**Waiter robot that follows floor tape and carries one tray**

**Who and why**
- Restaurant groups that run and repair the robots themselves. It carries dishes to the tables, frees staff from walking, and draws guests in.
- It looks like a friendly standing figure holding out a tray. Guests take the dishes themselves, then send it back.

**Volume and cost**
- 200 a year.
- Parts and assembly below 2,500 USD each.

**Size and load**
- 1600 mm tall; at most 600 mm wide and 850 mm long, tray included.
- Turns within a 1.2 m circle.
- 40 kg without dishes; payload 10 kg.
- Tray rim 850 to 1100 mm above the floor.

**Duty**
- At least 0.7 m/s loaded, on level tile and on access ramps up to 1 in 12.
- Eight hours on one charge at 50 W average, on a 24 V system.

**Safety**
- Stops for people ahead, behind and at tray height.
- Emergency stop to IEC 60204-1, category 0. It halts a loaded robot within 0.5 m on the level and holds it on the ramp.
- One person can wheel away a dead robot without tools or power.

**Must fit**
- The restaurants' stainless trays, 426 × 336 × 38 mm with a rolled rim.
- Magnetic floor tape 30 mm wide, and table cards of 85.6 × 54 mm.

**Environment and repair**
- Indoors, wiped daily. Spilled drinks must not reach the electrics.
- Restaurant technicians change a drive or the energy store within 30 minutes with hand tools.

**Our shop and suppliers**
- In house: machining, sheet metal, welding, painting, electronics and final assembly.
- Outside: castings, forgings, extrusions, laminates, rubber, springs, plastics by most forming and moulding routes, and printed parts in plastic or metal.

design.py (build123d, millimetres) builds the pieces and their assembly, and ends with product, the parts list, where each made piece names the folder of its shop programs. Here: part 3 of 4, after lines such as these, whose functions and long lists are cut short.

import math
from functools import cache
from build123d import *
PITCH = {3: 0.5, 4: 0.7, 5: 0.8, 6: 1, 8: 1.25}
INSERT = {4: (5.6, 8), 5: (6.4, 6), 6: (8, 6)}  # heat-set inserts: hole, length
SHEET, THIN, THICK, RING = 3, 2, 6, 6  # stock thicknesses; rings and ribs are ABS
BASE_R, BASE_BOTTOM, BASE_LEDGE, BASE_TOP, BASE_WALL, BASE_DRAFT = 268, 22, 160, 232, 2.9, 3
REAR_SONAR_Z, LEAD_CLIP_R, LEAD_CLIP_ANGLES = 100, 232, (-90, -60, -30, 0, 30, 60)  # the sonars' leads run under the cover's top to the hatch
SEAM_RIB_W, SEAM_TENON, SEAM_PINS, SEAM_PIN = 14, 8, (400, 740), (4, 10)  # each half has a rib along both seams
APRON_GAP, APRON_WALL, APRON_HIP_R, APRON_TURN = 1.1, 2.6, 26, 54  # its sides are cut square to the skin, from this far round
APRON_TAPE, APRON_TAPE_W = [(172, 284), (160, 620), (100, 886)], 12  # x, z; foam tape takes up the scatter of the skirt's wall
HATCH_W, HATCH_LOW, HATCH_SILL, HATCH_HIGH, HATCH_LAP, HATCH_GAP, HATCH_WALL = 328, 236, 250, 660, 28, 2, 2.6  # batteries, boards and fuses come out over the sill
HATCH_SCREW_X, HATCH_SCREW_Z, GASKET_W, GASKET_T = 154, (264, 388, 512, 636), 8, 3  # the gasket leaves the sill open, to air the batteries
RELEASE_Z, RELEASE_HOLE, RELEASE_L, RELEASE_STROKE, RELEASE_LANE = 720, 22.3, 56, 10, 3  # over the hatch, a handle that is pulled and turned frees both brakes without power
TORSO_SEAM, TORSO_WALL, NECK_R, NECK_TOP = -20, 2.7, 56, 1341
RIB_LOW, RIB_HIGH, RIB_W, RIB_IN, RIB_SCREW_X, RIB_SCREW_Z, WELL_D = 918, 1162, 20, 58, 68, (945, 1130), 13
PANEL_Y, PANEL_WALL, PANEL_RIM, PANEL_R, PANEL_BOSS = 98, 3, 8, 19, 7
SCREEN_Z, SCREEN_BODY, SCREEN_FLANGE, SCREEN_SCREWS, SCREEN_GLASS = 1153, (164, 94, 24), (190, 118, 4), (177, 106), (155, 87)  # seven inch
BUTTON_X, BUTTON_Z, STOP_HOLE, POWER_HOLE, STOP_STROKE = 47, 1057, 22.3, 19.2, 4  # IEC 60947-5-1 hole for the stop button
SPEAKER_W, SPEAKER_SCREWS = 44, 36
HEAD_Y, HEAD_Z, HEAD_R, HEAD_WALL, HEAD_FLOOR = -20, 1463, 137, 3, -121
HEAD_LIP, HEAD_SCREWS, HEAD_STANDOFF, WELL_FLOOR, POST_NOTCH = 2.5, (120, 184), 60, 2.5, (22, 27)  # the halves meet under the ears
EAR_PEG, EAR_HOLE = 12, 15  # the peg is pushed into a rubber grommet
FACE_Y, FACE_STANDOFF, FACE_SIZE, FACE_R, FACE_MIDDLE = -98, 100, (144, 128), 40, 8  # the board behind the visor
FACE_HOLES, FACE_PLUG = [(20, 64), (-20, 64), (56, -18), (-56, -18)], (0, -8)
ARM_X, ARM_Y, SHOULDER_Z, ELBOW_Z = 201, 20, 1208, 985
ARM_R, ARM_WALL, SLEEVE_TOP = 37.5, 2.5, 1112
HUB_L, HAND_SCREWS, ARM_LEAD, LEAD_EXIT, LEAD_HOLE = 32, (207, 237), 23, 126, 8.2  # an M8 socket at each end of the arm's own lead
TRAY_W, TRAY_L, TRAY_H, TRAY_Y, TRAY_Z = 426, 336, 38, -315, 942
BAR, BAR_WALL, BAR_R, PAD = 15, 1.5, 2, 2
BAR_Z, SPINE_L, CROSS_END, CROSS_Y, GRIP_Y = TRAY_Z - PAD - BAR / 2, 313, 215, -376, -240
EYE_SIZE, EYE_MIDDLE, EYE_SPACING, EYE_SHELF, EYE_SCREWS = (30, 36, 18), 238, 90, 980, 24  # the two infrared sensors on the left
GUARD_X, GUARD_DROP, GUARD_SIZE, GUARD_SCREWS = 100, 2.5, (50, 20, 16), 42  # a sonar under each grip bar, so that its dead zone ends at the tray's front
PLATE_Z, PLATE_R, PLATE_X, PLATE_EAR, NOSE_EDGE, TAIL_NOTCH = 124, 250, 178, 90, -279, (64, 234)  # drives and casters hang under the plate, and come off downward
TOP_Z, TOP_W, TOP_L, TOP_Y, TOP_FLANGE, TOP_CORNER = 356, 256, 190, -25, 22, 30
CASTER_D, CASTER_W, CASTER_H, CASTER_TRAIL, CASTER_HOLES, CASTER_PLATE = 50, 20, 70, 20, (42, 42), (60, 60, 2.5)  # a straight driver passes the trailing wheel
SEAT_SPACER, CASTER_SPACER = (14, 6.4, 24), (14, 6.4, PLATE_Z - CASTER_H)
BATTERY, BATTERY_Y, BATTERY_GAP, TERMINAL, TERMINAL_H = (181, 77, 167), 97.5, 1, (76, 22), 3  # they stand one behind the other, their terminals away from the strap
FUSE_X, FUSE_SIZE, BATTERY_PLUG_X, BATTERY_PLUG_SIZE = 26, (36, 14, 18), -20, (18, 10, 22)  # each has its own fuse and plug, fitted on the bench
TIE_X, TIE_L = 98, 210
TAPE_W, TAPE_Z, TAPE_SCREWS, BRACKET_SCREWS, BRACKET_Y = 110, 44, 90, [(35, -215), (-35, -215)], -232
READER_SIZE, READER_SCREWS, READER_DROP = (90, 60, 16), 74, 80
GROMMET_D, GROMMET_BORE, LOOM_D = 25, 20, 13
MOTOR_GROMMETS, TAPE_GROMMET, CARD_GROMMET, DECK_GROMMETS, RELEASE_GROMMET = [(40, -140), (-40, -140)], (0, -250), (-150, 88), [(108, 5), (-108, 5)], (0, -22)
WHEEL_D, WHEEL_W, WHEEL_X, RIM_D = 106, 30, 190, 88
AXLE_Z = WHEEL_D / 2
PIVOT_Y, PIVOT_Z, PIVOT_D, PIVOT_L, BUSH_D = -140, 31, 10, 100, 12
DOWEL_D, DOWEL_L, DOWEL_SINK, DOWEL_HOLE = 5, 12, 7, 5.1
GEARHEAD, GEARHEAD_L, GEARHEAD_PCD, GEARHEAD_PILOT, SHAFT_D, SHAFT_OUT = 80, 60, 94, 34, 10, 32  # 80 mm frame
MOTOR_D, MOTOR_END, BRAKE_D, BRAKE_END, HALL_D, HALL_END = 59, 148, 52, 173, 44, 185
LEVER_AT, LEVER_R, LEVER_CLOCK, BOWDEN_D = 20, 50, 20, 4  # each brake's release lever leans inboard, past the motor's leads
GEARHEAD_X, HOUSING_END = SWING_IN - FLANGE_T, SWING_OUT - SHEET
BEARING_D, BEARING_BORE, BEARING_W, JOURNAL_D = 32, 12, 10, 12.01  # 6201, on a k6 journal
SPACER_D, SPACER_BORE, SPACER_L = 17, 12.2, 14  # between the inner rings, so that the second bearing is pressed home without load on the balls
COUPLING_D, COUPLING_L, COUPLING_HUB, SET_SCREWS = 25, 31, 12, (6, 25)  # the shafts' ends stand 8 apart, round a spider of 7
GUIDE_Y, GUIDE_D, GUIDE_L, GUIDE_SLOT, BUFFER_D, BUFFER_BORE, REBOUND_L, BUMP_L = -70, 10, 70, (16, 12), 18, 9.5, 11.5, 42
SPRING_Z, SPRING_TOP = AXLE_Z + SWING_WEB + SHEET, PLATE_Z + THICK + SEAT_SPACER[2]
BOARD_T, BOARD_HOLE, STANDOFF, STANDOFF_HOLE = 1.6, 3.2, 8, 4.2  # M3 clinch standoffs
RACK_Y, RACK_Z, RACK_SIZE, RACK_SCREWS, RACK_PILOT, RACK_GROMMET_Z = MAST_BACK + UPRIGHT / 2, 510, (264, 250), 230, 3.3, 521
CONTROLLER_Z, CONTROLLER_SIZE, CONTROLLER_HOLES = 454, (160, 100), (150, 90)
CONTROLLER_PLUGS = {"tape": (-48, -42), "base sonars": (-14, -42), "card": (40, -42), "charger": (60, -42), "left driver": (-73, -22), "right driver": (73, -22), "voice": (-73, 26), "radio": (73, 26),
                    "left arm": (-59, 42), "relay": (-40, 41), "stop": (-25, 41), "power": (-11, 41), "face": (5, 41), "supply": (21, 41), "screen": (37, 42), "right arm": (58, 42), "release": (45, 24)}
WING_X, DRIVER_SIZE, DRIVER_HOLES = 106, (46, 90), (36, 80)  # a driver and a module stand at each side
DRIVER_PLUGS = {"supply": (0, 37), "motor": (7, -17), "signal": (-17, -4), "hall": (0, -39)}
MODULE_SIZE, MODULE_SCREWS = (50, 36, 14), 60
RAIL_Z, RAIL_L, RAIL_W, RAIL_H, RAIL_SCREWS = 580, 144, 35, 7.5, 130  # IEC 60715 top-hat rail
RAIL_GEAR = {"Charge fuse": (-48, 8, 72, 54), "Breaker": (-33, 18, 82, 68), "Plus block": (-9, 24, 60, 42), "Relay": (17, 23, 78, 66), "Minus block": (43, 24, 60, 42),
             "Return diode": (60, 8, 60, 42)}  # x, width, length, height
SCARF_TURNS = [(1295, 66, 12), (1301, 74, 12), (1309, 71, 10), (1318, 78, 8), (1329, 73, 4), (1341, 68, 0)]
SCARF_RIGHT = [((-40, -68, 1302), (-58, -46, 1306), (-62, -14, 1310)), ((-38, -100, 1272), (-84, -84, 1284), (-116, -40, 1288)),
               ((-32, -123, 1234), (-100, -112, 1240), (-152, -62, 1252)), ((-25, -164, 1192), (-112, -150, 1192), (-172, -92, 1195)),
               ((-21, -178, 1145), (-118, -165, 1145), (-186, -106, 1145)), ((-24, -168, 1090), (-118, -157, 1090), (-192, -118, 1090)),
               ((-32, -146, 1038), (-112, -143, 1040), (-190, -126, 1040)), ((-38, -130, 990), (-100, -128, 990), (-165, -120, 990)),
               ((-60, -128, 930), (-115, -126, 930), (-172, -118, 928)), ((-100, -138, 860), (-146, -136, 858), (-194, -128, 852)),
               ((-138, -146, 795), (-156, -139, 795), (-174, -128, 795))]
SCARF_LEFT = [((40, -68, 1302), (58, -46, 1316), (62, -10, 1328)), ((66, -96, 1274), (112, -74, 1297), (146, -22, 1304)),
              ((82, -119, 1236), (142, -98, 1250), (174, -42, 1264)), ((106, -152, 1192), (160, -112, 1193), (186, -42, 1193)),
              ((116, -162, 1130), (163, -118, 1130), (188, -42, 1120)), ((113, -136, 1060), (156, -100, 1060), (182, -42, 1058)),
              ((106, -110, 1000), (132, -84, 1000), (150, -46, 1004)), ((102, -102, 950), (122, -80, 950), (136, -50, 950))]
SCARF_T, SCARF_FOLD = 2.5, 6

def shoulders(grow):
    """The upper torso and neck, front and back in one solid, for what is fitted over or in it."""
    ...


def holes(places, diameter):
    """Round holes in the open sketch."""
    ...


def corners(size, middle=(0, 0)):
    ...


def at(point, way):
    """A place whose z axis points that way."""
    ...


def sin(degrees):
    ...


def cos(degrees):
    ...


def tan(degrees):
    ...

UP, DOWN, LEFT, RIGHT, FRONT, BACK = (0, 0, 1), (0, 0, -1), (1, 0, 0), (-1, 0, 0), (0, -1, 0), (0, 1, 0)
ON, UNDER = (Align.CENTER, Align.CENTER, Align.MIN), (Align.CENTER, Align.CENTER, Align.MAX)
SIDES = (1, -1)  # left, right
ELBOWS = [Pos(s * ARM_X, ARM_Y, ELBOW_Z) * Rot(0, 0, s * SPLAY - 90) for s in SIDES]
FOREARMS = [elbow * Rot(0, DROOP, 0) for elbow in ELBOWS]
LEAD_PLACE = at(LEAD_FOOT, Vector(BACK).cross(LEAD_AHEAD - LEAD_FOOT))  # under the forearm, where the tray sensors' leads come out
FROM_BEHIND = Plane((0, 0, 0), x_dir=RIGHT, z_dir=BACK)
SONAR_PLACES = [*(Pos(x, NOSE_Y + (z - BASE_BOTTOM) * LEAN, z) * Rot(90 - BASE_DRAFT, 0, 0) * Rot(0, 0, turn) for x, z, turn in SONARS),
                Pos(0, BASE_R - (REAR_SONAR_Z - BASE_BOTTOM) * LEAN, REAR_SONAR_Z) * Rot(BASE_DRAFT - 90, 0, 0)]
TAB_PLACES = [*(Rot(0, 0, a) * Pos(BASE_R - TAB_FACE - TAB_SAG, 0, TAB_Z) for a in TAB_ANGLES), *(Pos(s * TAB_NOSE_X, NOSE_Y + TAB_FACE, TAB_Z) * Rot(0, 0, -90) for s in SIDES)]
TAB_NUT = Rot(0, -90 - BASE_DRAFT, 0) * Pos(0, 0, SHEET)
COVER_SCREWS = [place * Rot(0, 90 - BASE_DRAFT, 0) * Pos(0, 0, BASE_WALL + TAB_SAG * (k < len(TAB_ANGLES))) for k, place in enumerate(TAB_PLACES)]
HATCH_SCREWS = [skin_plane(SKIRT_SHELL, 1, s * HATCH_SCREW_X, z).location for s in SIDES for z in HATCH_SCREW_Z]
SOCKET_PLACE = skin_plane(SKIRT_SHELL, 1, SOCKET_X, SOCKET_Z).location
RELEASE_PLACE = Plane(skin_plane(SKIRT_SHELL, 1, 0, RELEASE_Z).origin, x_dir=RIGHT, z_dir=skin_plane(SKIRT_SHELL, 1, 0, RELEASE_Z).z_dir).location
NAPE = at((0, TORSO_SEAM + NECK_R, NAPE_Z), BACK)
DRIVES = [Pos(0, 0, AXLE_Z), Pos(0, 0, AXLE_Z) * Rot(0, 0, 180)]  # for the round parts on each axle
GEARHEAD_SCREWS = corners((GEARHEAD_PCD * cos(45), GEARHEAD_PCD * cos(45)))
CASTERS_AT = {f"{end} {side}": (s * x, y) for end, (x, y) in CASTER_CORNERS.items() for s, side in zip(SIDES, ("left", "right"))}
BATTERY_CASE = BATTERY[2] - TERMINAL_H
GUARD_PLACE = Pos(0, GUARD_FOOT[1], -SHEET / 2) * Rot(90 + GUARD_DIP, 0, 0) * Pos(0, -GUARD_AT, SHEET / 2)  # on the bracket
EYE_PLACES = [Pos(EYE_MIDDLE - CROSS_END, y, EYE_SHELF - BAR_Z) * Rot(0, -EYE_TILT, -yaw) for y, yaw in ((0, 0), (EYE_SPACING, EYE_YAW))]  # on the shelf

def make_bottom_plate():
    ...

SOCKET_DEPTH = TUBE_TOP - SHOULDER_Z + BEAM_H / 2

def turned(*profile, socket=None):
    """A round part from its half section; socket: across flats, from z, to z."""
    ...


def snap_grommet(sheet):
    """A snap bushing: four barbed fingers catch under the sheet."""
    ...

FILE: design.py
def rail_gear(name):
    """A unit that clips on the rail, from the rail's top face; wires enter its ends."""
    _, width, length, height = RAIL_GEAR[name]
    with BuildPart() as unit:
        with Locations((0, 0, -4)):
            Box(width, length, 40, align=ON)
            Box(width, 45, height + 4, align=ON)
        with BuildSketch(Plane.YZ):
            half = [(RAIL_W / 2 + 0.5, -4), (RAIL_W / 2 - 0.5, -1.1), (RAIL_W / 2 + 0.05, -1.1), (RAIL_W / 2 + 0.05, 0)]
            Polygon(*half, *((-y, z) for y, z in half[::-1]), align=None)
        extrude(amount=width, both=True, mode=Mode.SUBTRACT)
        with Locations((0, 0, 36)), GridLocations(0, length - 9, 1, 2):
            Hole(2.5, 3)
    return unit.part


def make_screen():
    with BuildPart() as screen:
        with BuildSketch():
            RectangleRounded(*SCREEN_FLANGE[:2], 8)
            holes(corners(SCREEN_SCREWS), 3.2)
        extrude(amount=SCREEN_FLANGE[2])
        with BuildSketch():
            RectangleRounded(*SCREEN_BODY[:2], 3)
        extrude(amount=-SCREEN_BODY[2])
        with Locations((0, 0, SCREEN_FLANGE[2])):
            Box(*SCREEN_GLASS, 2, mode=Mode.SUBTRACT)
    return screen.part


def make_speaker():
    """From its rim; the magnet points to +z."""
    with BuildPart() as speaker:
        with BuildSketch():
            RectangleRounded(SPEAKER_W, SPEAKER_W, 4)
            holes(corners((SPEAKER_SCREWS, SPEAKER_SCREWS)), 3.2)
        extrude(amount=2.5)
        add(turned((0, 2.5), (19, 2.5), (12, 10), (12, 19), (0, 19)))
        Cone(17, 6, 6, align=ON, mode=Mode.SUBTRACT)
    return speaker.part


def make_stop_button():
    return turned((0, -44), (10.4, -44), (10.4, -16), (11, -16), (11, 0), (15, 0), (15, 3), (11, 5), (11, 10), (7.05, 10), (7.05, 0), (0, 0))


def make_stop_mushroom():
    return turned((0, STOP_STROKE), (7, STOP_STROKE), (7, 16), (19, 16), (20, 17), (20, 23), (17, 26), (9, 28), (0, 28.5))


def make_power_button():
    return turned((0, -36), (8.5, -36), (8.5, -16), (9.5, -16), (9.5, 0), (11, 0), (11, 1), (10, 2), (8, 2), (8, 1.4), (6.5, 1.4), (6.5, 2), (0, 2))


def make_release_body():
    """From the face of its flange; both sheaths end in its back, and its switch opens as the handle leaves its seat."""
    back = 6 - RELEASE_L
    with BuildPart() as body:
        add(turned((0, -RELEASE_L), (10.4, -RELEASE_L), (10.4, -16), (11, -16), (11, 0), (15, 0), (15, 3), (8, 5), (4.05, 5), (4.05, back + 4 + RELEASE_STROKE), (7, back + 4 + RELEASE_STROKE), (7, back), (0, back)))
        with Locations((0, 0, back)), GridLocations(2 * RELEASE_LANE, 0, 2, 1):
            Cylinder(BOWDEN_D / 2 + 0.2, 6, align=UNDER, mode=Mode.SUBTRACT)
    return body.part


def make_release_handle():
    back = 6 - RELEASE_L
    with BuildPart() as handle:
        with Locations((0, 0, 28)):
            Cylinder(7, 56, rotation=(0, 90, 0))
        fillet(handle.edges().filter_by(GeomType.CIRCLE), 4)
        add(turned((0, back), (6.9, back), (6.9, back + 4), (4, back + 4), (4, 28), (0, 28)))
    return handle.part


def make_charging_socket():
    return turned((0, -16), (6, -16), (6, -10), (8, -10), (8, 0), (9.5, 0), (9.5, 2), (8, 2), (8, 7), (6.5, 7), (6.5, -2), (0, -2))


STANDOFF_TAP = 10


def hex_standoff(d, flats, length):
    with BuildPart() as standoff:
        with BuildSketch():
            RegularPolygon(flats / 2, 6, major_radius=False)
        extrude(amount=length)
        Cylinder(d / 2, 6, align=UNDER)
        with Locations((0, 0, length)):
            Hole(d / 2, STANDOFF_TAP)
    return standoff.part


def scarf_tail(rows, phase):
    """A hanging end of the scarf: arcs through three lines that run down it, with folds along it."""
    lines, wires = [Edge.make_spline(list(points), parameters=list(range(len(rows)))) for points in zip(*rows)], []
    for k in range(25):
        arc = Edge.make_three_point_arc(*(Vector(line.geom_adaptor().Value((len(rows) - 1) * k / 24)) for line in lines))
        depth, out = SCARF_FOLD * min(arc.length / 180, 1), lambda t: (arc @ t - arc.arc_center).normalized()
        fold = lambda t, lift: arc @ t + out(t) * (lift + depth * (1 - cos(1170 * t + 9 * k + phase)) / 2)
        back, front = (Edge.make_spline([fold(j / 20, lift) for j in range(21)], parameters=list(range(21))) for lift in (0, SCARF_T))
        wires.append(Wire([back, Edge.make_line(back @ 1, front @ 1), front, Edge.make_line(front @ 0, back @ 0)]))
    return Solid.make_loft(wires)


def make_scarf():
    """The turns of cloth round the neck as one body with both tails"""
    with BuildPart() as scarf:
        for k, (z, radius, tilt) in enumerate(SCARF_TURNS):
            with BuildSketch(Plane(Pos(0, TORSO_SEAM - 2, z) * Rot(tilt, 0, 0))):
                with BuildLine():
                    Spline([Vector(cos(a), sin(a)) * (radius + 2 * sin(3 * a + 100 * k)) for a in range(90, 450, 30)], periodic=True)
                make_face()
        loft()
        add([scarf_tail(SCARF_RIGHT, 0), scarf_tail(SCARF_LEFT, 120)])
        add([shoulders(0.4), NAPE * Solid.make_sphere(6)], mode=Mode.SUBTRACT)
    return scarf.part


# ---------------------------------------------------------------- Places

def on_deck(places, z, way=UP):
    return [at((x, y, z), way) for x, y in places]


ALONG_X = Plane((0, 0, 0), x_dir=DOWN, z_dir=LEFT).location  # flats and keyways face the floor
FACING_BACK, FACING_FRONT = FROM_BEHIND.location, Plane.XZ.location


def on_axle(x, drives=DRIVES):
    return [drive * Pos(x, 0, 0) * ALONG_X for drive in drives]


def in_drives(*places):
    return [drive * place for drive in DRIVES for place in places]


def mirrored(x, places, way):
    """At x and each y, z from the axle line: in the left drive, then in the right; way is that of the left."""
    return [at((s * x, y, AXLE_Z + z), (s * way[0], 0, 0)) for s in SIDES for y, z in places]


def behind(x, y, z):
    return Pos(x, y, z) * FACING_BACK


def ahead(x, y, z):
    return Pos(x, y, z) * FACING_FRONT


PLATE_TOP, TOP_TOP, PIVOT_HEIGHT = PLATE_Z + THICK, TOP_Z + SHEET, AXLE_Z + PIVOT_Z
BEARINGS_X = (HOUSING_END - 2 * BEARING_W - SPACER_L, HOUSING_END - BEARING_W)
WHEEL_IN, GUIDE_FOOT = WHEEL_X - WHEEL_W / 2, SPRING_TOP - GUIDE_L
BRAKES = [ahead(s * (GEARHEAD_X - GEARHEAD_L / 2), -MOTOR_END, AXLE_Z) * Rot(0, 0, s * LEVER_CLOCK) for s in SIDES]
LEVERS = [place * Pos(0, 0, LEVER_AT) for place in BRAKES]
BATTERY_Z, BATTERY_PITCH = PLATE_TOP + THIN, BATTERY[1] + BATTERY_GAP
BATTERY_TOP, READER_Z = BATTERY_Z + BATTERY_CASE, PLATE_Z - READER_DROP
BATTERIES = [Pos(0, BATTERY_Y + s * BATTERY_PITCH / 2, BATTERY_Z) * Rot(0, 0, 90 - 90 * s) for s in (-1, 1)]  # front, rear
POLES = [battery * Pos(s * TERMINAL[0], TERMINAL[1], BATTERY[2]) * Rot(0, 0, 90 + 90 * s) for battery in BATTERIES for s in SIDES]  # plus and minus of each
CASTERS = [Pos(x, y, CASTER_H) for x, y in CASTERS_AT.values()]
SHOULDERS = [Pos(s * ARM_X, ARM_Y, SHOULDER_Z) for s in SIDES]
HEAD = Pos(0, HEAD_Y, HEAD_Z)
RACK_FACE, BOARD_Y = RACK_Y + THIN, RACK_Y + STANDOFF
RAIL_FACE = RACK_FACE + RAIL_H
RIB_SCREWS = [(s * RIB_SCREW_X, z) for z in RIB_SCREW_Z for s in SIDES]
PANEL_BACK = PANEL_Y - PANEL_WALL
EYES = [Pos(CROSS_END, CROSS_Y, BAR_Z) * place for place in EYE_PLACES]
GUARD_BRACKETS = [Pos(s * GUARD_X, GRIP_Y, BAR_Z - BAR / 2) for s in SIDES]
GUARDS = [place * GUARD_PLACE for place in GUARD_BRACKETS]
TRAY_PADS = [*(Pos(s * 155, y) for y in (CROSS_Y, GRIP_Y) for s in SIDES), *(Pos(0, TRAY_Y + s * 110) * Rot(0, 0, 90) for s in SIDES)]

LEAD_CLIPS = [Rot(0, 0, a) * Pos(LEAD_CLIP_R, 0, BASE_TOP - BASE_WALL) * Rot(180, 0, 0) for a in LEAD_CLIP_ANGLES]
ARM_LEAD_ENDS = [place for elbow, forearm in zip(ELBOWS, FOREARMS) for place in (elbow * Pos(-ARM_LEAD, 0, SLEEVE_TOP - ELBOW_Z - 0.2), forearm * LEAD_PLACE)]  # shoulder and wrist, outside the shell
ARM_SOCKETS = [place * Pos(0, 0, -ARM_WALL - 0.6 * (k % 2)) for k, place in enumerate(ARM_LEAD_ENDS)]
EARS = [HEAD * at((0, 0, 0), (s, 0, 0)) for s in SIDES]


def on_cheeks(x, depth):
    """On the front and the back of each shoulder, x outward from its axis."""
    return [place * at((s * x, d * depth, 0), (0, d, 0)) for place, s in zip(SHOULDERS, SIDES) for d in (-1, 1)]


# ---------------------------------------------------------------- Wiring

def cable(d, colour, *points, sprung=None, bend=6):
    """A cable through the corners given, rounded off to so many diameters; sprung: the body that carries its first point."""
    points = [Vector(p) for p in points]
    legs = [b - a for a, b in zip(points, points[1:])]
    room = [leg.length * (0.95 if k in (0, len(legs) - 1) else 0.48) for k, leg in enumerate(legs)]
    through = [(points[0], legs[0])]
    for k, corner in enumerate(points[1:-1]):
        back = min(room[k], room[k + 1], bend * d * tan(legs[k].get_angle(legs[k + 1]) / 2) + 4)
        through += [(corner - legs[k].normalized() * back, legs[k]), (corner + legs[k + 1].normalized() * back, legs[k + 1])]
    through.append((points[-1], legs[-1]))
    return {"d": d, "finish": f"{colour} rubber", "through": [[sprung if sprung and not k else "frame", [round(v, 1) for v in p], [round(v, 3) for v in way.normalized()]] for k, (p, way) in enumerate(through)]}


def point_of(place, x=0.0, y=0.0, z=0.0):
    return (place * Pos(x, y, z)).position


def bundle(k, pitch=4.6):
    """The place of the k-th of seven cables in a round bundle."""
    return (0, 0) if k == 6 else (pitch * cos(60 * k), pitch * sin(60 * k))


def board_plug(x, place, out):
    """From a socket of a board on the rack, straight out."""
    return [(x - place[0], BOARD_Y + y, CONTROLLER_Z + place[1]) for y in (BOARD_T + 5, out)]


def controller_plug(name, out=36, shift=0.0):
    return board_plug(shift, CONTROLLER_PLUGS[name], out)


def driver_plug(side, name, out=36, shift=0.0):
    return board_plug(side * WING_X + shift, DRIVER_PLUGS[name], out)


def terminal(name, end, shift=0, out=28):
    """Into the lower (-1) or upper (1) end of a unit on the rail."""
    x, _, length, _ = RAIL_GEAR[name]
    return [(x + shift, RAIL_FACE + 22, RAIL_Z + end * (length / 2 + reach)) for reach in (out, 0)]


def jumper(first, second, end, shift):
    """Between like ends of two units on the rail, bowed toward the rack to pass behind the other wires."""
    start, finish = terminal(first, end, shift, 18), terminal(second, end)[1]
    x, y, z = start[0]
    return [*start[::-1], ((x + finish[0]) / 2, y - 14, z), (finish[0], y, z), finish]


def down_deck(side, plug, u, v):
    """From a socket, forward under the rack and down through the top deck."""
    (x, y), z = DECK_GROMMETS[side < 0], TOP_TOP + 17 - v
    return [*plug, (x + u, plug[1][1], z), (x + u, y + v, z), (x + u, y + v, 290)]


def up_loom(name, k, z):
    """From the controller's upper sockets, through the rack and up inside the mast."""
    (u, v), start = bundle(k), controller_plug(name, 44)
    return [*start, (u, start[1][1], RACK_GROMMET_Z + v), (u, v, RACK_GROMMET_Z + v), (u, v, z)]


def round_cover(first, lane):
    """From one of the clips under the cover's top to the last but one, and up through its opening to the controller."""
    clips = [point_of(place, lane[0], y, 6 + lane[1]) for place in LEAD_CLIPS[first:-1] for y in (14, -14)]
    return [*clips, (146 + lane[0], 134, 214 + lane[1]), (128 + lane[0], 92 + lane[1], 392), *controller_plug("base sonars", 42 + lane[1], 2 * lane[0])[::-1]]


def power_wiring():
    cables, contacts = [], []
    for k, battery in enumerate(BATTERIES):
        plus, minus = (point_of(pole, 19.5, 0, 2.5) for pole in POLES[2 * k:2 * k + 2])
        beside = lambda x: point_of(battery, x, TERMINAL[1], BATTERY[2] + 2.5)
        fuse, plug = ([beside(x + s * size[0] / 2) for s in SIDES] for x, size in ((FUSE_X, FUSE_SIZE), (BATTERY_PLUG_X, BATTERY_PLUG_SIZE)))
        cables += [cable(3.5, "red", plus, fuse[0]), cable(3.5, "red", fuse[1], plug[0]), cable(3.5, "black", minus, plug[1])]
        contacts.append([[point_of(battery, BATTERY_PLUG_X + 4 * s, TERMINAL[1], BATTERY_CASE + BATTERY_PLUG_SIZE[2] + up) for up in (0, 14)] for s in SIDES])
    (front_plus, front_minus), (rear_plus, rear_minus) = contacts
    socket = lambda shift, z: point_of(SOCKET_PLACE, z=z) + Vector(0, 0, shift)
    cables += [
        cable(3.5, "black", *rear_minus, *front_plus[::-1], bend=3),
        cable(3.5, "red", *rear_plus, (-70, 104, 420), (-70, 100, 654), *terminal("Breaker", 1, 3, 33)),
        cable(3.5, "black", *front_minus, (70, 100, front_minus[1].Z), (70, 100, 654), *terminal("Minus block", 1, 8, 44), bend=3),
        cable(2.5, "red", *terminal("Breaker", 1, -2, 12)[::-1], *terminal("Charge fuse", 1, -2, 17)),
        cable(3, "red", *terminal("Breaker", -1, -3, 14)[::-1], *terminal("Plus block", -1, -7, 25)),
        cable(3, "red", *terminal("Plus block", 1, -2, 26)[::-1], *terminal("Relay", 1, -8, 17)),
        cable(3, "red", *jumper("Relay", "Return diode", 1, 10), bend=4),
        cable(3, "red", *jumper("Plus block", "Return diode", -1, 10), bend=4),
        cable(2.5, "red", *terminal("Plus block", -1, -2, 32)[::-1], *controller_plug("supply", 24, 2)[::-1]),
        cable(2.5, "black", *terminal("Minus block", -1, -6, 44)[::-1], *controller_plug("supply", 32, -2)[::-1]),
        cable(3.5, "grey", *terminal("Relay", -1, 6, 24)[::-1], *controller_plug("relay", 24)[::-1]),
        cable(3, "red", socket(3.5, -16), socket(3.5, -34), (-146, 100, 500), *terminal("Charge fuse", -1, 0, 22)),
        cable(3, "black", socket(0, -16), socket(0, -39), (-76, 106, 440), (-76, 106, 668), (38, 96, 668), *terminal("Minus block", 1, -8, 46)),
        cable(2.5, "grey", socket(-3.5, -16), socket(-3.5, -44), *controller_plug("charger", 44)[::-1]),
    ]
    for s, side in zip(SIDES, ("left", "right")):
        for colour, unit, shift, lane in (("red", "Relay", 3 + 3 * s, 2), ("black", "Minus block", 2 * s, -2)):
            start, end = terminal(unit, 1, shift, 62 - 3 * s + lane - RAIL_GEAR[unit][2] / 2 + 30)[::-1], driver_plug(s, "supply", 30, lane)[::-1]
            cables.append(cable(3, colour, *start, (end[0][0], end[0][1], start[1][2]), *end, bend=4))
        x, y = MOTOR_GROMMETS[s < 0]
        motor, hall = (down_deck(s, driver_plug(s, name, out), u, v)[::-1] for name, out, u, v in (("motor", 42, 0, 3), ("hall", 26, 4 * s, -3)))
        cables += [
            cable(5.5, "black", (x, y + 3, AXLE_Z + MOTOR_D / 2), (x, y + 3, 190), *motor, sprung=f"{side} swing arm", bend=3),
            cable(3.5, "black", (x, 6 - HALL_END, AXLE_Z + HALL_D / 2), (x, 6 - HALL_END, 96), (x, y - 4, 100), (x, y - 4, 196), *hall, sprung=f"{side} swing arm", bend=3),
            cable(4, "grey", *controller_plug(f"{side} driver", 32), *driver_plug(s, "signal", 32)[::-1]),
        ]
    return cables


def release_cables():
    """From each brake's lever, through its lug, the bottom plate and the top deck, and up the mast to the handle. Wire and sheath are drawn as one"""
    cables, (x, y) = [], RELEASE_GROMMET
    for s, side, brake in zip(SIDES, ("left", "right"), BRAKES):
        tip, lug = (point_of(brake, 0, LEVER_R, z) for z in (LEVER_AT - 1.5, -6))
        handle = [point_of(RELEASE_PLACE, -s * RELEASE_LANE, 0, z - RELEASE_L) for z in (-30, 6)]
        run = cable(BOWDEN_D, "black", tip, (tip.X, -40, tip.Z), (x + s * RELEASE_LANE, y, 280), (x + s * RELEASE_LANE, y, 420), (s * 16, y, 520), (s * 16, y, 675), *handle, sprung=f"{side} brake lever", bend=12)
        run["through"].insert(1, [f"{side} swing arm", [round(v, 1) for v in lug], list(BACK)])
        run["through"][-1][0] = "release handle"
        cables.append(run)
    switch = [point_of(RELEASE_PLACE, x, 0, 16 - RELEASE_L) for x in (10.4, 88)]
    return [*cables, cable(3, "grey", *switch, (switch[1].X, 100, 500), *controller_plug("release", 44)[::-1])]


def signal_wiring():
    sonar, sensor_top = [point_of(place, z=-18) + Vector(0, 0, up) for place, up in zip(SONAR_PLACES, (6, 6, 3, 3))], TAPE_Z + 20
    cables = [
        cable(5, "grey", *down_deck(1, controller_plug("tape", 34), -4, -3), (80, -60, 190), (0, TAPE_GROMMET[1] + 4, 170), (0, TAPE_GROMMET[1] + 4, sensor_top), bend=3),
        cable(4, "grey", *down_deck(-1, controller_plug("card", 34), 4, -3), (*CARD_GROMMET, 190), (*CARD_GROMMET, 92), (-20, 80, 92), (-20, 80, READER_Z), bend=3),
        *(cable(2.5, "grey", sonar[k], (sonar[k].X, -285, 148), (-60 + 20 * s, -230, 150), (-50 + 5 * s, -226, 222), *round_cover(0, (1.4 * s, 1.3))) for k, s in enumerate(SIDES)),
        cable(2.5, "grey", sonar[2], (0, -287, 148), (-60, -234, 150), (-50, -232, 224), *round_cover(0, (-1.4, -1.3))),
        cable(2.5, "grey", sonar[3], (0, 241, 170), (80, 214, 214), *(point_of(LEAD_CLIPS[-1], 0, y, 6) for y in (-14, 14)), *round_cover(-1, (1.4, -1.3))),
        cable(4, "grey", *up_loom("screen", 3, SCREEN_Z - 30), (0, PANEL_Y - SCREEN_BODY[2], SCREEN_Z - 30)),
        cable(4, "grey", *up_loom("stop", 1, 985), (20, 54, 1005), (BUTTON_X, 60, 1020), (BUTTON_X, 60, BUTTON_Z - 10.4)),
        cable(4, "grey", *up_loom("power", 6, 985), (-20, 56, 1005), (-BUTTON_X, 66, 1022), (-BUTTON_X, 66, BUTTON_Z - 8.5)),
        cable(4, "black", *up_loom("face", 5, 1160), (0, -58, 1166), (0, -58, 1240), (0, HEAD_Y - 14, 1300), (0, HEAD_Y - 14, HEAD_Z + FACE_PLUG[1]), (0, HEAD_Y + FACE_Y + 5, HEAD_Z + FACE_PLUG[1])),
        *(cable(1.6, colour, (WING_X - 12 + x, RACK_FACE + 8, RAIL_Z + MODULE_SIZE[0] / 2), (WING_X - 12 + x, RACK_FACE + 8, 680), (10 + x, 46, 710), (bundle(2)[0] + x, bundle(2)[1], 770),
                (bundle(2)[0] + x, bundle(2)[1], BUTTON_Z), (3 * x, PANEL_BACK - PANEL_BOSS - 19, BUTTON_Z)) for colour, x in (("red", 0.9), ("black", -0.9))),
    ]
    for k, (s, side, module) in enumerate(zip(SIDES, ("left", "right"), ("voice", "radio"))):
        start, x, (shoulder, wrist) = controller_plug(module, 26), s * (WING_X - 12), ARM_SOCKETS[2 * k:2 * k + 2]
        cables += [
            cable(3, "grey", *start, (x, start[1][1], RAIL_Z - 15), (x, RACK_FACE + MODULE_SIZE[2], RAIL_Z - 15)),
            cable(3.5, "black", *up_loom(f"{side} arm", 4 * k, 1168), (s * 95, 3, 1174), (s * 125, ARM_Y, 1186), (s * 174, ARM_Y, 1186), point_of(shoulder, z=52), point_of(shoulder, z=9)),
            cable(3.5, "black", point_of(shoulder, z=-6), point_of(ELBOWS[k], -ARM_LEAD, 0, -16), point_of(FOREARMS[k], 50, 0, -25), point_of(wrist, z=-4) - FOREARMS[k].x_axis.direction * 3.5),
        ]
    left, right = ([[point_of(ARM_SOCKETS[k], 0, 1.5 * s, z) for z in (9, 26)] for s in SIDES] for k in (1, 3))
    eyes, guards = [[point_of(place, 2, 0, z) for z in (-24, 0)] for place in EYES], [[point_of(place, 0, -7.8, z) for z in (-28, 0)] for place in GUARDS]
    return [
        *cables,
        cable(3, "black", *left[0], (212, -160, 908), (200, -250, 918), (208, -410, 914), (226, -428, 950), *eyes[0]),
        cable(3, "black", *left[1], (204, -156, 902), (120, -300, 908), (60, -400, 906), (190, -440, 934), (236, -432, 908), (244, -262, 902), *eyes[1]),
        cable(3, "black", *right[0], (-190, -160, 912), (-110, -172, 916), *guards[0]),
        cable(3, "black", *right[1], (-198, -170, 910), *guards[1]),
    ]


# ---------------------------------------------------------------- Order of assembly

def n(name, first=1, last=None):
    """Copies of a piece by number."""
    return [f"{name}-{k}" for k in range(first, (last or first) + 1)]


def put(copies, way, travel):
    return {"put": copies, "from": [round(v, 4) for v in way], "travel": travel}


def put_along(copies, places, travel, sign=1):
    """Each copy from along the z axis of its own place."""
    return [put([copy], place.z_axis.direction * sign, travel) for copy, place in zip(copies, places)]


def group(name, *steps):
    return {"group": name, "steps": list(steps)}


def drive_steps(k, arm):
    out, inward = (LEFT, RIGHT) if k == 1 else (RIGHT, LEFT)
    two, four = (lambda name: n(name, 2 * k - 1, 2 * k)), (lambda name: n(name, 4 * k - 3, 4 * k))
    bearing = lambda j: [f"Bearing inner ring-{j}", f"Bearing outer ring-{j}"]
    return [
        group(f"axle {k}", {"put": n("Axle", k)}, put(bearing(2 * k), inward, 70), put(n("Bearing spacer", k), inward, 60), put(bearing(2 * k - 1), inward, 45),
              put(n("Axle clip", k), UP, 25), put(n("Bearing housing", k), inward, 70)),
        group(f"block {k}", {"put": n("Pivot block", k)}, put(two("Block dowel"), UP, 10)),
        group(f"drive {k}", {"put": n(arm)}, put(n("Pivot bush", k), out, 12), put(n("Pivot bush", k + 2), inward, 12), put([f"@axle {k}"], inward, 140), put(four("Housing screw"), out, 20),
              put(n("Coupling", k), inward, 60), put(n("Gearmotor", k) + n("Gearmotor shaft", k) + n("Brake", k) + n("Brake lever", k), inward, 40), put(four("Gearhead screw"), out, 110),
              put([f"@block {k}"], FRONT, 40), put(n("Pivot pin", k), out, 105), put(n("Pivot set screw", k), FRONT, 20),
              put(two("Set screw"), DOWN, 50), put(n("Key", k), DOWN, 10), put(n("Wheel hub", k) + n("Tyre", k), out, 40), put(n("Wheel washer", k), out, 5), put(n("Wheel screw", k), out, 20)),
        put([f"@drive {k}"], DOWN, 130),
    ]


def arm_steps(k, side):
    """The arm's own lead is laid along its tube before the shells are slid on and bonded."""
    along, a_from, b_from = FOREARMS[k - 1].x_axis.direction, *((FRONT, BACK) if k == 1 else (BACK, FRONT))
    wrist, front, back = ARM_SOCKETS[2 * k - 1].z_axis.direction, 2 * k - 1, 2 * k
    halves = lambda name: [put(n(f"{name} {half}", k), way, 60) for half, way in (("A", a_from), ("B", b_from))]
    pair = lambda name, travel: [put(n(name, front), FRONT, travel), put(n(name, back), BACK, travel)]
    return [
        group(f"upper arm {k}", {"put": n("Upper arm", k)}, put(n("Arm socket", front), DOWN, 180), put(n("Arm socket nut", front), UP, 10)),
        group(f"forearm {k}", {"put": n("Forearm", k)}, {"put": n("Arm socket", back), "path": [[round(v, 2) for v in way] for way in (wrist * -12, along * -190)]}, put(n("Arm socket nut", back), wrist, 10)),
        group(f"arm {k}", {"put": n(f"{side} arm tube")}, put(n("Tube plug", k), along, 60), put(n("Tube plug", k + 2), UP, 60), put([f"@upper arm {k}"], UP, 300), put([f"@forearm {k}"], along, 300),
              put(n(f"{side} hand"), along, 100)),
        {"put": [f"@arm {k}"], "path": [[0, 0, -SOCKET_DEPTH - 4], [150 if k == 1 else -150, 0, 0]]}, put(n("Arm screw", k), BACK, 25),
        *halves("Barrel"), *pair("Barrel screw", 40), *halves("Yoke"), *pair("Cheek screw", 50), *pair("Yoke screw", 25), *pair("Shoulder cap", 15),
    ]


def battery_steps(k):
    """Made up on the bench; it goes in through the hatch, the front one sliding forward in the tray."""
    two, way = (lambda name: n(name, 2 * k - 1, 2 * k)), [[0, BATTERY_PITCH, 0]] * (k == 1) + [[0, 0, HATCH_SILL - BATTERY_Z + 4], [0, 200, 0]]
    return [group(f"battery {k}", {"put": n("Battery", k)}, put(n("Fuse holder", k) + n("Battery plug", k), UP, 10), put(two("Ring lug"), UP, 10), put(two("Terminal bolt"), UP, 15), put(two("Terminal boot"), UP, 15)),
            {"put": [f"@battery {k}"], "path": way}]


def order():
    return [
        {"put": n("Bottom plate")}, put(n("Clinch nut", 1, 20), UP, 10), put(n("Clinch nut", 21, 24), DOWN, 10), put(n("Plate grommet", 1, 4), UP, 15),
        *(step for k, place in enumerate(TAB_PLACES, 1) for step in (group(f"tab {k}", {"put": n("Cover tab", k)}, *put_along(n("Cover nut", k), [place * TAB_NUT], 10)), put([f"@tab {k}"], DOWN, 20))),
        put(n("Tab screw", 1, 12), DOWN, 70), put(n("Tab nut", 1, 12), UP, 15),
        put(n("Tape bracket"), DOWN, 20), put(n("Bracket screw", 1, 2), DOWN, 100), put(n("Bracket nut", 1, 2), UP, 15), put(n("Tape sensor"), DOWN, 45), put(n("Tape screw", 1, 2), FRONT, 35), put(n("Tape nut", 1, 2), BACK, 10),
        put(n("Caster spacer", 1, 16), DOWN, 10), *(put(n("Caster plate", k) + n("Caster fork", k) + n("Caster wheel", k), DOWN, 20) for k in (1, 2, 3, 4)), put(n("Caster screw", 1, 16), DOWN, 140),
        put(n("Reader standoff", 1, 2), DOWN, 10), put(n("Card reader"), DOWN, 30), put(n("Reader screw", 1, 2), DOWN, 30),
        put(n("Upper pillar", 1, 4), UP, 10), put(n("Pillar screw", 1, 4), DOWN, 30), put(n("Spacer", 1, 4), UP, 10),
        *(step for k in (1, 2) for step in (group(f"seat {k}", {"put": n("Spring seat", k)}, put(n("Guide rod", k), DOWN, 10), put(n("Guide screw", k), UP, 15), put(n("Bump buffer", k), DOWN, 75)), put([f"@seat {k}"], UP, 75))),
        put(n("Seat screw", 1, 4), UP, 45), put(n("Spring", 1, 2), DOWN, 75),
        put(n("Tie rod", 1, 2), UP, 15), put(n("Deck nut", 1, 2), DOWN, 15), put(n("Battery tray"), UP, 210), put(n("Deck nut", 3, 4), UP, 200),
        *drive_steps(1, "Swing arm"), *drive_steps(2, "Right swing arm"), put(n("Pivot screw", 1, 4), DOWN, 75),
        put(n("Rebound buffer", 1, 2), DOWN, 15), put(n("Guide washer", 1, 2), DOWN, 10), put(n("Guide screw", 3, 4), DOWN, 20),
        group("top deck", {"put": n("Top deck")}, put(n("Clinch nut", 25, 28), DOWN, 25), put(n("Grommet", 1, 3), UP, 10)), put(["@top deck"], UP, 30), put(n("Pillar screw", 5, 8), UP, 25),
        group("waist", {"put": n("Waist plate")}, put(n("Waist nut", 1, 4), DOWN, 10)),
        group("mast", {"put": n("Mast foot")}, put(n("Upright", 1, 4), UP, 10), put(["@waist"], UP, 300), put(n("Torso lug", 1, 2), LEFT, 160), put(n("Mast crown"), UP, 10)),
        put(["@mast"], UP, 90), put(n("Foot screw", 1, 4), UP, 20), put(n("Loom grommet"), UP, 10),
        group("rack", {"put": n("Board rack")}, put(n("Standoff", 1, 12) + n("Module nut", 1, 4), FRONT, 10), put(n("Rack grommet") + n("Rail"), BACK, 10), put(n("Rail screw", 1, 2), BACK, 15), put(n("Rail nut", 1, 2), FRONT, 10),
              put(n("Driver board", 1, 2) + n("Controller board") + n("Voice module") + n("Radio module"), BACK, 10), put(n("Board screw", 1, 16), BACK, 20)),
        put(["@rack"], BACK, 20), put(n("Rack screw", 1, 4), BACK, 25), *(put(n(name), BACK, 10) for name in RAIL_GEAR),
        group("skirt back", {"put": n("Skirt back")}, put(n("Seam rib", 3, 4), FRONT, 15), *put_along(n("Rivet nut", 1, 8), HATCH_SCREWS, 15), put(n("Hatch gasket"), BACK, 150),
              *put_along(n("Charging socket"), [SOCKET_PLACE], 20), *put_along(n("Socket nut"), [SOCKET_PLACE], 20, -1),
              put(n("Release body") + n("Release handle"), RELEASE_PLACE.z_axis.direction, 60), *put_along(n("Release nut"), [RELEASE_PLACE], 60, -1)),
        group("cover", {"put": n("Base cover")}, *put_along(n("Sonar", 1, 4), SONAR_PLACES, 15, -1), put(n("Lead clip", 1, len(LEAD_CLIPS)), DOWN, 220)),
        group("skirt", {"put": n("Skirt front")}, put(n("Seam rib", 1, 2), BACK, 15), put(n("Seam pin", 1, 4), BACK, 10), put(["@skirt back"], BACK, 20), put(n("Hem flange"), DOWN, 10), put(n("Waist ring"), UP, 10),
              put(n("Apron tape"), FRONT, 150), put(n("Apron"), FRONT, 240), put(n("Hem insert", 1, 6), DOWN, 10), put(["@cover"], DOWN, 20), put(n("Hem washer", 1, 6), DOWN, 220), put(n("Hem bolt", 1, 6), DOWN, 220)),
        put(["@skirt"], UP, 1200), put(n("Waist washer", 1, 4), UP, 10), put(n("Waist screw", 1, 4), UP, 20), *put_along(n("Cover washer", 1, 6), COVER_SCREWS, 5), *put_along(n("Cover screw", 1, 6), COVER_SCREWS, 15),
        put(n("Shoulder beam"), UP, 10), put(n("Beam washer", 1, 4), UP, 5), put(n("Beam screw", 1, 4), UP, 45),
        group("chest", {"put": n("Torso front")}, put(n("Torso rib", 1, 2), BACK, 15), put(n("Rib insert", 1, 4), BACK, 10), put(n("Neck ring"), BACK, 70), put(n("Collar front"), FRONT, 100)), put(["@chest"], FRONT, 150),
        put(n("Head post"), UP, 160), put(n("Post screw"), DOWN, 30), put(n("Post bolt"), BACK, 55),
        group("back", {"put": n("Torso back")}, put(n("Torso rib", 3, 4), FRONT, 15), put(n("Collar back"), BACK, 100), put(n("Control panel"), BACK, 50), put(n("Stop button") + n("Stop mushroom"), BACK, 50),
              put(n("Stop nut"), FRONT, 45), put(n("Power button"), BACK, 45), put(n("Power nut"), FRONT, 35), put(n("Speaker"), FRONT, 120), put(n("Speaker screw", 1, 4), FRONT, 120)),
        put(["@back"], BACK, 150), put(n("Torso washer", 1, 4), BACK, 130), put(n("Torso screw", 1, 4), BACK, 130), put(n("Nape screw"), BACK, 15), put(n("Screen"), BACK, 30), put(n("Screen screw", 1, 4), BACK, 15),
        *arm_steps(1, "Left"), *arm_steps(2, "Right"),
        group("carrier", {"put": n("Spine")}, put(n("Cross bar", 1, 2) + n("Grip bar", 1, 2), UP, 20), put(n("End stop", 1, 2) + n("Side stop") + n("Sensor shelf") + n("Hand plate", 1, 2), UP, 60), put(n("Sonar bracket", 1, 2), DOWN, 10),
              put(n("Tray pad", 1, 6), UP, 10), put(n("Tray sensor", 1, 2), UP, 10), put(n("Sensor screw", 1, 4), EYES[0].z_axis.direction * -1, 15),
              put(n("Tray sonar", 1, 2), GUARDS[0].z_axis.direction, 20), put(n("Sonar screw", 1, 4), GUARDS[0].z_axis.direction * -1, 15)),
        put(["@carrier"], UP, 90),
        *(put(n("Hand screw", 2 * k + 1, 2 * k + 2), FOREARMS[k].y_axis.direction * -s, 30) for k, s in enumerate(SIDES)),
        put(n("Head frame"), FRONT, 10), put(n("Frame bolt", 1, 2), FRONT, 20),
        put(n("Face standoff", 1, 4), FRONT, 10), put(n("Face board"), FRONT, 10), put(n("Board screw", 17, 20), FRONT, 10),
        group("helmet", {"put": n("Helmet front")}, put(n("Helmet insert", 1, 4), BACK, 75), put(n("Helmet standoff", 1, 4), BACK, 75), put(n("Visor"), FRONT, 110), put(n("Ear grommet", 1, 2), BACK, 20)),
        put(["@helmet"], FRONT, 170), put(n("Helmet back"), BACK, 80), put(n("Helmet screw", 1, 4), BACK, 110), put(n("Ear"), LEFT, 10), put(n("Ear", 2), RIGHT, 10),
        *battery_steps(1), *battery_steps(2), group("strap", {"put": n("Battery strap")}, put(n("Battery pad"), DOWN, 10)),
        {"put": ["@strap"], "path": [[0, 0, 34], [0, 200, 0]]}, {"put": n("Strap nut", 1, 2), "path": [[0, 0, 28], [0, 200, 0]]}, put(n("Hatch"), BACK, 150), *put_along(n("Hatch screw", 1, 8), HATCH_SCREWS, 20),
        {"put": n("Tray"), "path": [[0, 0, 46], [0, -360, 0]]}, {"put": n("Scarf"), "in_place": "tied"},
    ]


# ---------------------------------------------------------------- Parts list

def made(name, material, finish, **more):
    return {name: {"folder": name.lower().replace(" ", "_"), "material": material, "finish": finish, **more}}


def unit(name, finish, grams, material="ABS", **more):
    return {"bought": name, "finish": finish, "material": material, "grams": grams, **more}


def thread(d, start, end, male=False, pitch=None):
    return {"male": male, "d": d, "pitch": pitch or PITCH[d], "from": list(start), "to": list(end)}


def parts_list():
    blue, white, steel, bare = "#1747a6 paint", "#f2f0e8 paint", "mild steel S235", "aluminium"
    kinds = [
        ("ABS", blue, "Base cover, Skirt front, Skirt back, Hatch"),
        ("ABS", white, "Apron, Torso front, Torso back"),
        ("ABS", "white plastic", "Hem flange, Waist ring, Seam rib, Torso rib"),
        ("PA12", "white plastic", "Neck ring"),
        ("ABS", white, "Helmet front, Helmet back, Barrel A, Barrel B, Shoulder cap, Forearm, Control panel"),
        ("ABS", blue, "Ear, Yoke A, Yoke B, Upper arm"),
        ("PA12", white, "Left hand, Right hand"),
        ("PA12", blue, "Collar front, Collar back"),
        ("acrylic", "#48101a clear", "Visor"),
        ("stainless steel 304", "stainless steel", "Spine, Cross bar, Grip bar, Hand plate, End stop, Side stop, Sensor shelf, Sonar bracket"),
        (steel, "dark grey paint", "Swing arm, Right swing arm, Mast foot, Upright, Waist plate, Torso lug, Mast crown"),
        (steel, "zinc steel", "Cover tab, Battery strap, Guide rod, Left arm tube, Right arm tube"),
        ("aluminium 5052-H32", bare, "Bottom plate, Spring seat, Top deck, Battery tray, Tape bracket, Board rack, Head frame"),
        ("aluminium 6061-T6", bare, "Upper pillar, Pivot block, Bearing housing, Bearing spacer, Shoulder beam, Tube plug, Head post"),
        ("steel C45", "steel", "Axle"),
        ("spring steel", "blackened steel", "Spring"),
        ("rubber NR", "black rubber", "Rebound buffer, Bump buffer, Battery pad, Tray pad"),
        ("FR4", "green plastic", "Controller board, Driver board"),
        ("FR4", "black plastic", "Face board"),
    ]
    standard = {
        "ISO4762 M4x12": "Helmet screw", "ISO4762 M4x30": "Tape screw", "ISO4762 M5x12": "Guide screw", "ISO4762 M5x16": "Torso screw, Frame bolt", "ISO4762 M5x20": "Arm screw, Gearhead screw",
        "ISO4762 M5x45": "Post bolt", "ISO4762 M6x12": "Hem bolt", "ISO4762 M6x16": "Foot screw", "ISO4762 M6x40": "Beam screw, Seat screw", "ISO4762 M6x60": "Pivot screw", "ISO4762 M6x70": "Caster screw",
        "ISO4762 M8x20": "Pillar screw, Post screw", "ISO7380 M3x6": "Board screw", "ISO7380 M3x10": "Sensor screw, Sonar screw", "ISO7380 M4x10": "Rail screw", "ISO7380 M4x12": "Hatch screw, Housing screw",
        "ISO7380 M4x25": "Reader screw", "ISO7380 M5x12": "Cover screw, Waist screw, Wheel screw", "ISO7380 M5x20": "Tab screw, Bracket screw", "ISO7380 M5x25": "Hand screw",
        "ISO7045 M4x35": "Barrel screw", "ISO7045 M4x45": "Cheek screw", "ISO4017 M5x10": "Terminal bolt", "ISO4026 M5x8": "Set screw", "ISO4026 M6x16": "Pivot set screw",
        "TAPPING 2.9x9.5": "Speaker screw", "TAPPING 2.9x13": "Screen screw", "TAPPING 4.2x9.5": "Rack screw", "TAPPING 4.2x13": "Yoke screw, Nape screw", f"ROD M6x{TIE_L}": "Tie rod",
        f"ISO2338 {DOWEL_D}x{DOWEL_L}": "Block dowel", f"ISO2338 {SEAM_PIN[0]}x{SEAM_PIN[1]}": "Seam pin",
        "ISO10511 M4": "Tape nut, Rail nut", "ISO7040 M5": "Tab nut, Bracket nut", "DIN315 M6": "Strap nut", "ISO4032 M6": "Deck nut",
        "ISO7089 M5": "Waist washer, Torso washer", "ISO7089 M6": "Hem washer, Beam washer",
        "CLINCH M3": "Module nut", "CLINCH M5": "Cover nut, Waist nut", "CLINCH M6": "Clinch nut", "STANDOFF M3x8": "Standoff",
        "DIN6799 10": "Axle clip", "BEARING 6201": "Bearing inner ring, Bearing outer ring",
    }
    motor = "geared DC motor 24 V 40 W, right-angle bevel 20:1, 150 rpm, with Hall encoder and spring-applied brake 0.07 N m, 24 V 5 W, with release lever"
    wheel, caster = "drive wheel 106 x 30, polyurethane on aluminium, 12 keyed bore", f"swivel caster {CASTER_D}, {CASTER_H} high, 50 kg"
    stop = "emergency stop button 22 mm, latching, normally closed, 24 V 3 A"
    release = "turn-to-lock pull handle 22 mm for two Bowden cables, with normally closed switch 24 V 3 A"
    return {
        **{name: entry for material, finish, names in kinds for piece in names.split(", ") for name, entry in made(piece, material, finish).items()},
        **{name: {"bought": size} for size, names in standard.items() for name in names.split(", ")},
        "Gearmotor": unit(motor, "grey paint", 1620, "aluminium", threads=[thread(5, (x, y, 0), (x, y, -14)) for x, y in GEARHEAD_SCREWS]),
        "Gearmotor shaft": unit(motor, "steel", 40, "steel"), "Brake": unit(motor, "black paint", 280, "steel"), "Brake lever": unit(motor, "zinc steel", 20, "steel"),
        "Release body": unit(release, "black plastic", 30, threads=[thread(22, (0, 0, 0), (0, 0, -16), True, 1)]), "Release handle": unit(release, "yellow plastic", 35, "steel"),
        "Coupling": unit("jaw coupling 25 x 31, bores 10, 5 N m", bare, 32, "aluminium", threads=[thread(5, (COUPLING_D / 2, 0, z), (SHAFT_D / 2, 0, z)) for z in SET_SCREWS]),
        "Wheel hub": unit(wheel, bare, 200, "aluminium"), "Tyre": unit(wheel, "#c85a1e rubber", 95, "TPU"),
        "Key": unit("parallel key DIN 6885 A 4 x 4 x 18", "steel", 2, "steel"),
        **{name: unit("washer ISO 7094 M5", "zinc steel", 3, "steel") for name in ("Wheel washer", "Guide washer")}, "Cover washer": unit("mudguard washer M5 x 20", blue, 3, "steel"),
        **{name: unit(f"brass heat-set insert M{d} x {INSERT[d][1]}, for a hole of {INSERT[d][0]}", "brass", grams, "brass", threads=[thread(d, (0, 0, 0), (0, 0, -INSERT[d][1]))])
           for name, d, grams in (("Helmet insert", 4, 0.8), ("Rib insert", 5, 0.6), ("Hem insert", 6, 1.1))},
        **{name: unit("aluminium spacer {} x {} x {}".format(*size), bare, grams, "aluminium") for name, size, grams in (("Spacer", SEAT_SPACER, 8), ("Caster spacer", CASTER_SPACER, 18))},
        "Pivot bush": unit("flanged bronze bush 10 x 12 x 7.5", "bronze", 3, "sintered bronze"), "Pivot pin": unit(f"ground steel pin {PIVOT_D} f7 x {PIVOT_L}", "steel", 61, "steel"),
        "Caster plate": unit(caster, "zinc steel", 75, "steel"), "Caster fork": unit(caster, "zinc steel", 65, "steel"), "Caster wheel": unit(caster, "grey rubber", 35, "TPU"),
        "Battery": unit("sealed lead-acid AGM battery 12 V 22 Ah", "black plastic", 6200, threads=[thread(5, (s * TERMINAL[0], TERMINAL[1], BATTERY[2]), (s * TERMINAL[0], TERMINAL[1], BATTERY[2] - 12)) for s in SIDES]),
        "Ring lug": unit("ring lug M5 for 2.5 mm2", "tin", 2, "copper"),
        "Terminal boot": unit("insulating terminal boot", "black rubber", 2, "rubber"), "Fuse holder": unit("in-line blade fuse holder with 15 A fuse", "black plastic", 12),
        "Battery plug": unit("keyed battery connector, 2 poles, 30 A, plug and socket", "yellow plastic", 8, "PA6"),
        "Grommet": unit("snap-in cable grommet 25", "black plastic", 2, "PA6"), "Plate grommet": unit("snap-in cable grommet 25, for a wall of 6", "black plastic", 2, "PA6"),
        "Lead clip": unit("self-adhesive cable clip", "white plastic", 1, "PA6"),
        "Hatch gasket": unit(f"self-adhesive closed-cell EPDM foam strip {GASKET_W} x {GASKET_T}", "black rubber", 5, "foam"),
        "Apron tape": unit(f"double-sided acrylic foam tape {APRON_TAPE_W} x {APRON_GAP}", "grey rubber", 20, "foam"),
        "Tray": unit(f"stainless catering tray {TRAY_W} x {TRAY_L} x {TRAY_H}, rolled rim", "stainless steel", 1030, "stainless steel 304"),
        **{name: unit(f"slit rubber cable grommet {LOOM_D} x {GROMMET_D} x {wall}", "black rubber", 4, "rubber") for name, wall in (("Loom grommet", SHEET), ("Rack grommet", THIN))},
        "Ear grommet": unit(f"rubber grommet 11 x {EAR_HOLE}", "black rubber", 1, "rubber"),
        "Arm socket": unit("M8 panel socket, 4 contacts, keyed", "nickel", 4, "brass", threads=[thread(8, (0, 0, 0), (0, 0, 9), True, 0.5)]),
        "Arm socket nut": unit("panel nut M8 x 0.5", "nickel", 1, "brass", threads=[thread(8, (0, 0, 0), (0, 0, 2.5), pitch=0.5)]),
        "Tape sensor": unit("magnetic tape guide sensor 12 V, 8 open-collector outputs", "black plastic", 120),
        "Card reader": unit("RFID floor card reader 12 V", "grey plastic", 90),
        "Sonar": unit("ultrasonic obstacle sensor 5 V, one signal wire", "black plastic", 9),
        "Tray sonar": unit("sealed ultrasonic obstacle sensor 5 V, 60 degree beam, one signal wire", "black plastic", 16, threads=[thread(3, (s * GUARD_SCREWS / 2, GUARD_DROP, 0), (s * GUARD_SCREWS / 2, GUARD_DROP, 8)) for s in SIDES]),
        "Tray sensor": unit("infrared proximity sensor 5 V", "white plastic", 18, threads=[thread(3, (2, s * EYE_SCREWS / 2, 0), (2, s * EYE_SCREWS / 2, 8)) for s in SIDES]),
        "Rail": unit("top-hat rail 35 x 7.5, 144 long", "zinc steel", 48, "steel"),
        "Charge fuse": unit("rail fuse terminal with 5 A fuse", "grey plastic", 18),
        "Breaker": unit("DC circuit breaker 10 A", "white plastic", 110),
        "Relay": unit("relay 24 V coil, 16 A, in rail socket", "#d98a1c plastic", 85),
        "Return diode": unit("rail terminal with rectifier diode 10 A", "grey plastic", 18),
        "Plus block": unit("rail distribution terminal block 32 A, red", "red plastic", 40), "Minus block": unit("rail distribution terminal block 32 A, blue", "blue plastic", 40),
        "Voice module": unit("voice playback module 5 V 3 W", "black plastic", 25), "Radio module": unit("433 MHz radio module 5 V", "grey plastic", 25),
        "Screen": unit("7 inch serial touch screen 12 V 3 W", "black plastic", 310), "Speaker": unit("speaker 44 mm, 4 ohm 3 W", "black plastic", 35),
        "Stop button": unit(stop, "yellow plastic", 35, threads=[thread(22, (0, 0, 0), (0, 0, -16), True, 1)]), "Stop mushroom": unit(stop, "red plastic", 12),
        **{name: unit("panel nut M22 x 1", "black plastic", 2, threads=[thread(22, (0, 0, 0), (0, 0, 4), pitch=1)]) for name in ("Stop nut", "Release nut")},
        "Power button": unit("lit latching push button switch 19 mm, 24 V 5 A", "stainless steel", 25, "stainless steel 304", threads=[thread(19, (0, 0, 0), (0, 0, -16), True, 1)]),
        "Power nut": unit("panel nut M19 x 1", "nickel", 4, "brass", threads=[thread(19, (0, 0, 0), (0, 0, 3), pitch=1)]),
        "Charging socket": unit("GX16 panel socket, 3 female contacts, 7 A", "nickel", 12, "zinc", threads=[thread(16, (0, 0, 0), (0, 0, -10), True, 1)]),
        "Socket nut": unit("panel nut M16 x 1", "nickel", 3, "brass", threads=[thread(16, (0, 0, 0), (0, 0, 3), pitch=1)]),
        "Rivet nut": unit(f"rivet nut M4 with a spacer head {HATCH_GAP} high", bare, 1, "aluminium", threads=[thread(4, (0, 0, HATCH_GAP - 0.1), (0, 0, -10))]),
        **{name: unit(f"hexagon standoff M{d} x {length}, male and female", bare, 7, "aluminium", threads=[thread(d, (0, 0, 0), (0, 0, -6), True), thread(d, (0, 0, length), (0, 0, length - STANDOFF_TAP))])
           for name, d, length in (("Face standoff", 3, FACE_STANDOFF), ("Helmet standoff", 4, HEAD_STANDOFF), ("Reader standoff", 4, READER_DROP))},
        "Scarf": unit("polyester scarf", "#962a52 fabric", 70, "fabric"),
    }


SWING_ARMS = n("Swing arm") + n("Right swing arm")

def joins():
    def each(kind, copies, hosts):
        return [[copy, hosts[k * len(hosts) // len(copies)], kind] for k, copy in enumerate(copies)]

    return [
        *each("weld", n("Upright", 1, 4), n("Mast foot")), *each("weld", n("Upright", 1, 4), n("Waist plate")), *each("weld", n("Upright", 1, 4), n("Mast crown")),  # MIG fillets
        *each("weld", n("Upright", 1, 2), n("Torso lug")), *each("weld", n("Upright", 1, 2), n("Torso lug", 2)),
        *each("weld", n("Cross bar", 1, 2) + n("Grip bar", 1, 2) + n("End stop", 1, 2), n("Spine")),  # TIG
        *each("weld", n("Sensor shelf") + n("Side stop"), n("Cross bar", 1, 2)), *each("weld", n("Hand plate", 1, 2) + n("Sonar bracket", 1, 2), 2 * n("Grip bar", 1, 2)),
        *each("glue", n("Tray pad", 1, 6), n("Cross bar", 1, 2) + n("Grip bar", 1, 2) + 2 * n("Spine")), *each("rests", n("Tray") * 6, n("Tray pad", 1, 6)),
        *each("glue", n("Skirt back") + n("Hem flange") + n("Waist ring"), n("Skirt front")), *each("glue", n("Hem flange") + n("Waist ring"), n("Skirt back")),  # solvent cement, on masked faces
        *each("glue", n("Seam rib", 1, 4), n("Skirt front") + n("Skirt back")), *each("glue", n("Seam rib", 3, 4), n("Seam rib", 1, 2)), *each("glue", n("Seam pin", 1, 4), n("Seam rib", 1, 2)),  # gap-filling methacrylate
        *each("glue", n("Skirt front") + n("Apron"), n("Apron tape")), *each("glue", n("Hatch gasket"), n("Skirt back")), *each("glue", n("Lead clip", 1, len(LEAD_CLIPS)), n("Base cover")),  # self-adhesive
        *each("glue", n("Fuse holder", 1, 2) + n("Battery plug", 1, 2), 2 * n("Battery", 1, 2)), *each("press", n("Terminal boot", 1, 4), n("Battery", 1, 2)),
        *each("glue", n("Torso rib", 1, 4), n("Torso front") + n("Torso back")), *each("glue", n("Collar front") + n("Collar back"), n("Torso front") + n("Torso back")),
        *each("glue", n("Control panel") + n("Visor"), n("Torso back") + n("Helmet front")),
        *each("glue", n("Upper arm", 1, 2) + n("Forearm", 1, 2) + n("Tube plug", 1, 4), 4 * (n("Left arm tube") + n("Right arm tube"))), *each("glue", n("Neck ring"), n("Torso front")),  # epoxy
        *each("glue", n("Shoulder cap", 1, 4), n("Yoke A") + n("Yoke B") + n("Yoke B", 2) + n("Yoke A", 2)), *each("glue", n("Sonar", 1, 4), n("Base cover")),  # silicone, which peels for service
        *each("press", n("Hem insert", 1, 6), n("Hem flange")), *each("press", n("Rib insert", 1, 4), n("Torso rib", 1, 2)), *each("press", n("Helmet insert", 1, 4), n("Helmet front")),
        # Clinch parts hold by the sheet that flows into their undercut, and a rivet nut by its bulge; neither is drawn
        *each("press", n("Standoff", 1, 12) + n("Module nut", 1, 4), n("Board rack")), *each("press", n("Waist nut", 1, 4), n("Waist plate")),
        *each("press", n("Clinch nut", 1, 28), 6 * n("Bottom plate") + n("Top deck")), *each("press", n("Cover nut", 1, 6), n("Cover tab", 1, 6)), *each("crimp", n("Rivet nut", 1, 8), n("Skirt back")),
        *each("snap", n("Plate grommet", 1, 4), n("Bottom plate")), *each("snap", n("Grommet", 1, 3), n("Top deck")), *each("snap", n("Loom grommet") + n("Rack grommet"), n("Waist plate") + n("Board rack")),
        *each("press", n("Ear", 1, 2), n("Ear grommet", 1, 2)), *each("press", n("Block dowel", 1, 4), n("Pivot block", 1, 2)),
        *each("press", n("Pivot bush", 1, 4), 2 * SWING_ARMS), *each("press", n("Bearing inner ring", 1, 4), n("Axle", 1, 2)), *each("press", n("Key", 1, 2), n("Axle", 1, 2)),
        *each("snap", [f"{name}-1" for name in RAIL_GEAR], n("Rail")),
        *each("glue", n("Battery pad"), n("Battery strap")), *each("press", n("Rebound buffer", 1, 2) + n("Bump buffer", 1, 2), 2 * n("Guide rod", 1, 2)),
        # The screws in the drives, pillars, mast and hands go in with thread-locking compound, which is not listed as a join
    ]


def bodies():
    def numbered(k, **counts):
        return [copy for name, count in counts.items() for copy in n(name.replace("_", " "), count * (k - 1) + 1, count * k)]

    moving = {"frame": n("Bottom plate"), "stop mushroom": n("Stop mushroom"), "release handle": n("Release handle")}
    for k, side in ((1, "left"), (2, "right")):
        moving[f"{side} swing arm"] = [SWING_ARMS[k - 1], *n("Pivot bush", k), *n("Pivot bush", k + 2),
                                       *numbered(k, Gearmotor=1, Brake=1, Gearhead_screw=4, Bearing_housing=1, Bearing_outer_ring=2, Housing_screw=4)]
        moving[f"{side} brake lever"] = n("Brake lever", k)
        moving[f"{side} wheel"] = numbered(k, Axle=1, Bearing_inner_ring=2, Bearing_spacer=1, Axle_clip=1, Coupling=1, Set_screw=2, Gearmotor_shaft=1, Key=1, Wheel_hub=1, Tyre=1, Wheel_washer=1, Wheel_screw=1)
    for k, end in enumerate(CASTERS_AT, 1):
        moving[f"{end} fork"], moving[f"{end} caster wheel"] = n("Caster fork", k), n("Caster wheel", k)
    return moving


if __name__ == "__main__":
    def many(piece, places):
        return [place * piece for place in places]

    assembly = Compound(children=[
        Pos(0, 0, PLATE_Z) * make_bottom_plate(),  # Bottom plate-1
        *many(snap_grommet(THICK), on_deck([*MOTOR_GROMMETS, TAPE_GROMMET, CARD_GROMMET], PLATE_TOP)),  # Plate grommet
